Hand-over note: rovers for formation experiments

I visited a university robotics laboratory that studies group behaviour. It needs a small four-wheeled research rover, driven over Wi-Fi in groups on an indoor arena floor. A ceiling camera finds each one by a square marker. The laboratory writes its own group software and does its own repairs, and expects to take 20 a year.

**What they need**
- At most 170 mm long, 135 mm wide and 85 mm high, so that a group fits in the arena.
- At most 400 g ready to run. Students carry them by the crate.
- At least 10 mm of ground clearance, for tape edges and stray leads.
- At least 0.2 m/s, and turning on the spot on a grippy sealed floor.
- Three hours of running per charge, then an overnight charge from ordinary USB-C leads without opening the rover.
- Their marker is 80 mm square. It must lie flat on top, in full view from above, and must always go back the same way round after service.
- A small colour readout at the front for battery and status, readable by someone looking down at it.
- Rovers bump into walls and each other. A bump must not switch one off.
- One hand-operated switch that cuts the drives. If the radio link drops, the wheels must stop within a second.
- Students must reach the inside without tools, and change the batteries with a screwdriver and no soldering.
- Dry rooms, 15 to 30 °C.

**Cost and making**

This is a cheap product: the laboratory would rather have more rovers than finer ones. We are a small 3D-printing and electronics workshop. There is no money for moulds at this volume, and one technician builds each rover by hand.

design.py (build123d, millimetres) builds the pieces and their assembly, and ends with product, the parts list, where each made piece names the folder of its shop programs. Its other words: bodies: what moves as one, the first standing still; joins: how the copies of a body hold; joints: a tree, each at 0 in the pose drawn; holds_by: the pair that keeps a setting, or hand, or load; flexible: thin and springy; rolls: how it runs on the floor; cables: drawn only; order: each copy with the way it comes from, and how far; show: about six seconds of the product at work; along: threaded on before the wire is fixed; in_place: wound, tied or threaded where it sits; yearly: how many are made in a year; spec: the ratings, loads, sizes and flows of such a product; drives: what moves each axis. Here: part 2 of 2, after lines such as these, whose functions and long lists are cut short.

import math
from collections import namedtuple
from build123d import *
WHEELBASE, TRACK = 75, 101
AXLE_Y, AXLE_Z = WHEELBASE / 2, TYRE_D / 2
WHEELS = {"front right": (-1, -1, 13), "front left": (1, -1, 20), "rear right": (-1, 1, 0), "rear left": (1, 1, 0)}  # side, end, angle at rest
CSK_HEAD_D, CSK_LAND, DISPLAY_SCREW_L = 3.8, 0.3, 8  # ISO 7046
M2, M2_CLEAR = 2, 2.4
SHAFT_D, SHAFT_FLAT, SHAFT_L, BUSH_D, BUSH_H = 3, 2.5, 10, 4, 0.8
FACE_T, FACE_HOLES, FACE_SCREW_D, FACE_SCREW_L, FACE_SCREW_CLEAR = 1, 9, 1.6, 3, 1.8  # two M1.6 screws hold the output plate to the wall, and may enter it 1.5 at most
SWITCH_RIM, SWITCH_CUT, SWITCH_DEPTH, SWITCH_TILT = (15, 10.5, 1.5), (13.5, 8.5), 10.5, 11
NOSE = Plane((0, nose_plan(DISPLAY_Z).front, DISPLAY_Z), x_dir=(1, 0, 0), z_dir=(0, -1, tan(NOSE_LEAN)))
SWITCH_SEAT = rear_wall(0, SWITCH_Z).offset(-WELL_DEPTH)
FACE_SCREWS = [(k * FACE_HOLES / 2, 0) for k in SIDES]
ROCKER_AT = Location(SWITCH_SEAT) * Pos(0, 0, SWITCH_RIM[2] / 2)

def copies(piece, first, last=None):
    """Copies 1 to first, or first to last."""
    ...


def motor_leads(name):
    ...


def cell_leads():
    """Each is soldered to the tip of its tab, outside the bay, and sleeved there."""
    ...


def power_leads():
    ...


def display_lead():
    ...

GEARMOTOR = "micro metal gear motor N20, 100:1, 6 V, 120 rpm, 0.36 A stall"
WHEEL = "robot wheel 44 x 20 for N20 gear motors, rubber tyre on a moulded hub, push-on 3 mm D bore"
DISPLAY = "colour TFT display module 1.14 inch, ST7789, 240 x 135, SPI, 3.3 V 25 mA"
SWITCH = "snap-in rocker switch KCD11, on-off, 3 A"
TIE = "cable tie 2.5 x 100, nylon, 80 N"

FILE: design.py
BLACK = "#2b292b plastic"
NUMBERED = list(enumerate(WHEELS, 1))
OUT, UPHILL = [round(v, 4) for v in NOSE.z_dir], [round(v, 4) for v in NOSE.y_dir]
ABOVE, BELOW = [0, 0, 1], [0, 0, -1]


def thread(male, d, pitch, start, end, at=(0, 0)):
    return {"male": male, "d": d, "pitch": pitch, "from": [*at, start], "to": [*at, end]}


def drive_steps(n, name):
    side, end, _ = WHEELS[name]
    return [{"group": f"{name} motor", "steps": [{"put": [f"Motor-{n}", f"Gearbox-{n}", f"Motor shaft-{n}"]}, {"put": [f"Motor capacitor-{n}"], "from": [-side, 0, 0], "travel": 10}]},
            {"put": [f"@{name} motor"], "path": [[-side * (SHAFT_L + 0.5), 0, 0], [0, 0, 14], [-side * 8, 0, 0], [0, 0, 30]]},
            {"put": copies("Gearbox screw", 2 * n - 1, 2 * n), "from": [side, 0, 0], "travel": 10}]


def clamp_step(n, name):
    side, end, _ = WHEELS[name]
    return {"put": [f"Motor clamp-{n}"], "path": [[-side * 10, 0, 0], [0, 0, 6], [0, 4, 6], [0, 0, 25]] if end < 0 else [[-side * 1.5, 0, 0], [0, 0, 35]]}


product = {
    "name": "Four-wheeled swarm research rover",
    "yearly": 20,
    "pieces": {
        "Tub": {"folder": "tub", "material": "PETG", "finish": BLACK},  # it carries the warm motors
        "Lid": {"folder": "lid", "material": "PLA", "finish": BLACK},
        "Pedestal": {"folder": "pedestal", "material": "PLA", "finish": BLACK},
        "Marker plate": {"folder": "marker_plate", "material": "card", "finish": "white paper"},
        "Motor clamp": {"folder": "motor_clamp", "material": "PETG", "finish": BLACK},
        "Cell strap": {"folder": "cell_strap", "material": "PETG", "finish": BLACK},
        "Display frame": {"folder": "display_frame", "material": "PETG", "finish": BLACK},
        "Main board": {"folder": "main_board", "material": "FR4", "finish": "green plastic"},
        "Tyre": {"bought": WHEEL, "material": "rubber", "finish": "black rubber", "grams": 10.5},
        "Hub": {"bought": WHEEL, "material": "ABS", "finish": BLACK, "grams": 4.5},
        "Motor": {"bought": GEARMOTOR, "material": "steel", "finish": "zinc steel", "grams": 5.5},
        "Gearbox": {"bought": GEARMOTOR, "material": "brass", "finish": "brass", "grams": 3, "threads": [thread(False, FACE_SCREW_D, 0.35, 0, -FACE_T, at) for at in FACE_SCREWS]},
        "Motor shaft": {"bought": GEARMOTOR, "material": "steel", "finish": "steel", "grams": 1.5},
        "Motor capacitor": {"bought": "ceramic capacitor 100 nF 50 V, leaded", "material": "ceramic", "finish": "#d9a441 plastic", "grams": 0.15},
        "Display board": {"bought": DISPLAY, "material": "FR4", "finish": "#1d3f8f plastic", "grams": 2.2},
        "Display backlight": {"bought": DISPLAY, "material": "PC", "finish": "#141a2a plastic", "grams": 0.8},
        "Display panel": {"bought": DISPLAY, "material": "glass", "finish": "#2f9be0 plastic", "grams": 0.8},
        "Display flex": {"bought": DISPLAY, "material": "polyimide", "finish": "#66708c plastic", "grams": 0.1},
        "Display plug": {"bought": "JST GHR-08V-S plug, 8 ways, 1 A", "material": "PA6", "finish": "white plastic", "grams": 0.2},
        "Display screw": {"bought": "countersunk cross-recess screw M2x8, ISO 7046", "material": "stainless steel 304", "finish": "stainless steel", "grams": 0.2, "threads": [thread(True, M2, 0.4, (M2 - CSK_HEAD_D) / 2, CSK_LAND - DISPLAY_SCREW_L)]},
        "Gearbox screw": {"bought": "ISO7045 M1.6x3"},  # tightened to 0.04 N m; like the screws in inserts, it takes a thread-locker that is safe on plastics
        "Clamp screw": {"bought": "ISO7045 M2x12"},
        "Strap screw": {"bought": "ISO7045 M2x16"},
        "Board screw": {"bought": "ISO7045 M2x6"},
        "Pedestal screw": {"bought": "ISO7045 M2x6"},
        "Insert": {"bought": "INSERT M2x4"},
        "Magnet": {"bought": "MAGNET 5x2"},
        "Cell": {"bought": "lithium-ion cell 18650, button top, unprotected, 18.4 x 66.5, 3.6 V 2500 mAh", "material": "steel", "finish": "#3f7fbf plastic", "grams": 46},
        "Cell ribbon": {"bought": "polyester ribbon, 6 mm wide, cut to 92", "material": "fabric", "finish": "red fabric", "grams": 0.1, "flexible": True},
        "Plus contact": {"bought": "battery contact plate for 18650, button, 5 A", "material": "spring steel, nickel plated", "finish": "nickel", "grams": 1.2},
        "Minus contact": {"bought": "battery contact plate for 18650, conical spring, 5 A", "material": "spring steel, nickel plated", "finish": "nickel", "grams": 1.4, "flexible": True},
        "Link contact": {"bought": "double battery contact plate for 18650, spring and button, 5 A", "material": "spring steel, nickel plated", "finish": "nickel", "grams": 2.8, "flexible": True},
        "Protection board": {"bought": "2S lithium protection board (BMS) 7.4 V 5 A, with balancing and NTC thermistor", "material": "FR4", "finish": "#1d3f8f plastic", "grams": 1.5},
        "Two-way socket": {"bought": "JST B2B-PH-K socket, 2 ways, 2 A", "material": "PA6", "finish": "#efe9d8 plastic", "grams": 0.12},
        "Two-way plug": {"bought": "JST PHR-2 plug, 2 ways, 2 A", "material": "PA6", "finish": "white plastic", "grams": 0.12},
        "Three-way socket": {"bought": "JST B3B-PH-K socket, 3 ways, 2 A", "material": "PA6", "finish": "#efe9d8 plastic", "grams": 0.17},
        "Three-way plug": {"bought": "JST PHR-3 plug, 3 ways, 2 A", "material": "PA6", "finish": "white plastic", "grams": 0.17},
        "Eight-way socket": {"bought": "JST B8B-PH-K socket, 8 ways, 2 A", "material": "PA6", "finish": "#efe9d8 plastic", "grams": 0.4},
        "Eight-way plug": {"bought": "JST PHR-8 plug, 8 ways, 2 A", "material": "PA6", "finish": "white plastic", "grams": 0.4},
        "Floor tie": {"bought": TIE, "material": "pa66", "finish": "natural white nylon", "grams": 0.1, "flexible": True},
        "Post tie": {"bought": TIE, "material": "pa66", "finish": "natural white nylon", "grams": 0.15, "flexible": True},
        "Main switch": {"bought": SWITCH, "material": "pa66", "finish": "black plastic", "grams": 1.4},
        "Switch rocker": {"bought": SWITCH, "material": "pa66", "finish": "black plastic", "grams": 0.5},
    },
    "bodies": {"frame": ["Tub-1"], **{f"{name} wheel": [f"{piece}-{n}" for piece in ("Motor shaft", "Hub", "Tyre")] for n, name in NUMBERED}, "rocker": ["Switch rocker-1"]},
    "joins": [
        *[[f"Hub-{n}", f"Motor shaft-{n}", "press"] for n, _ in NUMBERED],  # the flat carries the torque
        *[[f"Motor capacitor-{n}", f"Motor-{n}", "solder"] for n, _ in NUMBERED],
        *[[copy, "Tub-1", "glue"] for copy in ("Plus contact-1", "Minus contact-1", "Link contact-1")],  # the slots carry them; the glue keeps them down when a cell is lifted out
        ["Cell ribbon-1", "Tub-1", "glue"],
        # the knurled inserts are melted into their holes
        *[[copy, "Tub-1", "press"] for copy in (*copies("Insert", 6), *copies("Insert", 15, 22))],
        *[[copy, "Pedestal-1", "press"] for copy in copies("Insert", 7, 10)],
        *[[copy, "Display frame-1", "press"] for copy in copies("Insert", 11, 14)],
        *[[copy, "Tub-1", "tie"] for copy in (*copies("Floor tie", 2), "Post tie-1")],
        *[[copy, "Tub-1", "glue"] for copy in copies("Magnet", 4)],
        *[[copy, "Lid-1", "glue"] for copy in copies("Magnet", 5, 8)],
        *[[upper, lower, "magnet"] for upper, lower in zip(copies("Magnet", 5, 8), copies("Magnet", 4))],
        *[[copy, "Main board-1", "solder"] for copy in (*copies("Two-way socket", 5), "Three-way socket-1", "Eight-way socket-1")],
        *[[copy, copy.replace("plug", "socket"), "press"] for copy in (*copies("Two-way plug", 5), "Three-way plug-1", "Eight-way plug-1")],  # held by their friction locks
        ["Display plug-1", "Display board-1", "press"],  # held by its latch
        ["Main switch-1", "Tub-1", "snap"],
        ["Marker plate-1", "Pedestal-1", "glue"],
    ],
    "joints": [
        *[{"name": name, "type": "hinge", "on": "frame", "moves": f"{name} wheel", "at": [side * TRACK / 2, end * AXLE_Y, AXLE_Z], "axis": [1, 0, 0]} for name, (side, end, _) in WHEELS.items()],
        {"name": "main switch", "type": "hinge", "on": "frame", "moves": "rocker", "at": list(ROCKER_AT.position), "axis": list(SWITCH_SEAT.y_dir), "range": [-2 * SWITCH_TILT, 0], "holds_by": ["Main switch-1", "Switch rocker-1"]},
    ],
    "drives": [{"joint": name, "by": [f"Motor-{n}", f"Motor shaft-{n}"], "rated": 0.021, "peak": 0.085, "speed": 720} for n, name in NUMBERED],
    "rolls": {"along": [0, -1, 0], "wheels": [[name, f"Tyre-{n}"] for n, name in NUMBERED]},
    # Battery rail, 6.4 to 8.4 V, 0.5 A running and 1.7 A at most: two cells, protection board, battery plug BT1, 2 A fuse, main switch on J2 (it cuts the drives), shunt with its INA219.
    #   Right motors: DRV8833C U2, plugs J3 and J5. Left motors: DRV8833C U3, plugs J4 and J6. A bridge gives 0.7 A; its sense resistor holds a motor to 0.36 A, its stall current at 6 V.
    #   The controller must set the duty from the measured voltage, so that a motor sees 6 V at most, and stop the wheels on a stall, on a bridge's fault or 0.5 s after the last command.
    # 3.3 V rail, 0.4 A of 2 A: step-down converter U4 from the battery rail. ESP32-C6 U1, monitor U5, the display on J7.
    # Charging rail, 5 V and 1.5 A at most: USB-C socket J8, BQ25886 step-up charger U6 (0.8 A to 8.4 V, with its lamp D1), the fuse, BT1, protection board.
    #   U6 works with the main switch on or off. It reads the cells' thermistor on BT1 itself, and charges only between 0 and 45 C.
    "cables": [*[wire for name in WHEELS for wire in motor_leads(name)], *cell_leads(), *power_leads(), display_lead()],
    "order": [  # motors, contacts, protection board and switch go in with their leads soldered on
        {"put": ["Tub-1"]},
        {"put": [*copies("Insert", 6), *copies("Insert", 15, 22), *copies("Magnet", 4)], "from": ABOVE, "travel": 40},
        {"put": ["Cell ribbon-1"], "from": ABOVE, "travel": 40},
        {"put": ["Display board-1", "Display backlight-1", "Display panel-1", "Display flex-1"], "path": [[-3 * v for v in OUT], [40 * v for v in UPHILL]]},
        {"group": "display frame", "steps": [{"put": ["Display frame-1"]}, {"put": copies("Insert", 11, 14), "from": OUT, "travel": 6}]},
        {"put": ["@display frame"], "from": UPHILL, "travel": 45},
        {"put": copies("Display screw", 4), "from": OUT, "travel": 12},
        {"put": ["Display plug-1"], "from": UPHILL, "travel": 30},  # under the frame's bridge, and home with a finger between its legs
        {"put": ["Main switch-1", "Switch rocker-1"], "from": [0, 1, 0], "travel": 27},
        *[step for n, name in NUMBERED for step in drive_steps(n, name)],
        *[clamp_step(n, name) for n, name in NUMBERED],
        {"put": copies("Clamp screw", 8), "from": ABOVE, "travel": 40},
        {"put": ["Plus contact-1", "Minus contact-1", "Link contact-1", "Protection board-1"], "from": ABOVE, "travel": 40},
        {"put": [*copies("Floor tie", 2), "Post tie-1"], "in_place": "tied"},
        {"group": "board", "steps": [{"put": ["Main board-1"]}, {"put": [*copies("Two-way socket", 5), "Three-way socket-1", "Eight-way socket-1"], "from": ABOVE, "travel": 10}]},
        {"put": ["@board"], "path": [[0, -1.5, 0], [0, 0, 25]]},
        {"put": copies("Board screw", 4), "from": ABOVE, "travel": 25},
        *[{"put": [f"Hub-{n}", f"Tyre-{n}"], "from": [WHEELS[name][0], 0, 0], "travel": 15} for n, name in NUMBERED],  # pushed on by hand, flat to flat, until the shaft stops on the floor of the bore
        {"put": copies("Cell", 2), "from": ABOVE, "travel": 35},
        {"put": ["Cell strap-1"], "from": ABOVE, "travel": 25},
        {"put": copies("Strap screw", 2), "from": ABOVE, "travel": 25},
        {"put": [*copies("Two-way plug", 5), "Three-way plug-1", "Eight-way plug-1"], "from": ABOVE, "travel": 20},
        {"group": "roof", "steps": [{"put": ["Pedestal-1"]}, {"put": copies("Insert", 7, 10), "from": BELOW, "travel": 10}, {"put": ["Lid-1"], "from": BELOW, "travel": 10},
                                    {"put": [*copies("Pedestal screw", 4), *copies("Magnet", 5, 8)], "from": BELOW, "travel": 20}, {"put": ["Marker plate-1"], "from": ABOVE, "travel": 10}]},
        {"put": ["@roof"], "from": ABOVE, "travel": 20},
    ],
    "show": [{"move": {"roll": 200}, "seconds": 2.2}, {"move": {"roll": -80}, "seconds": 2.4}, {"move": {"roll": 0}, "seconds": 1.3}],
    "spec": {"grams": 345, "volts": 7.4, "watts": 4, "run_hours": 3},
}
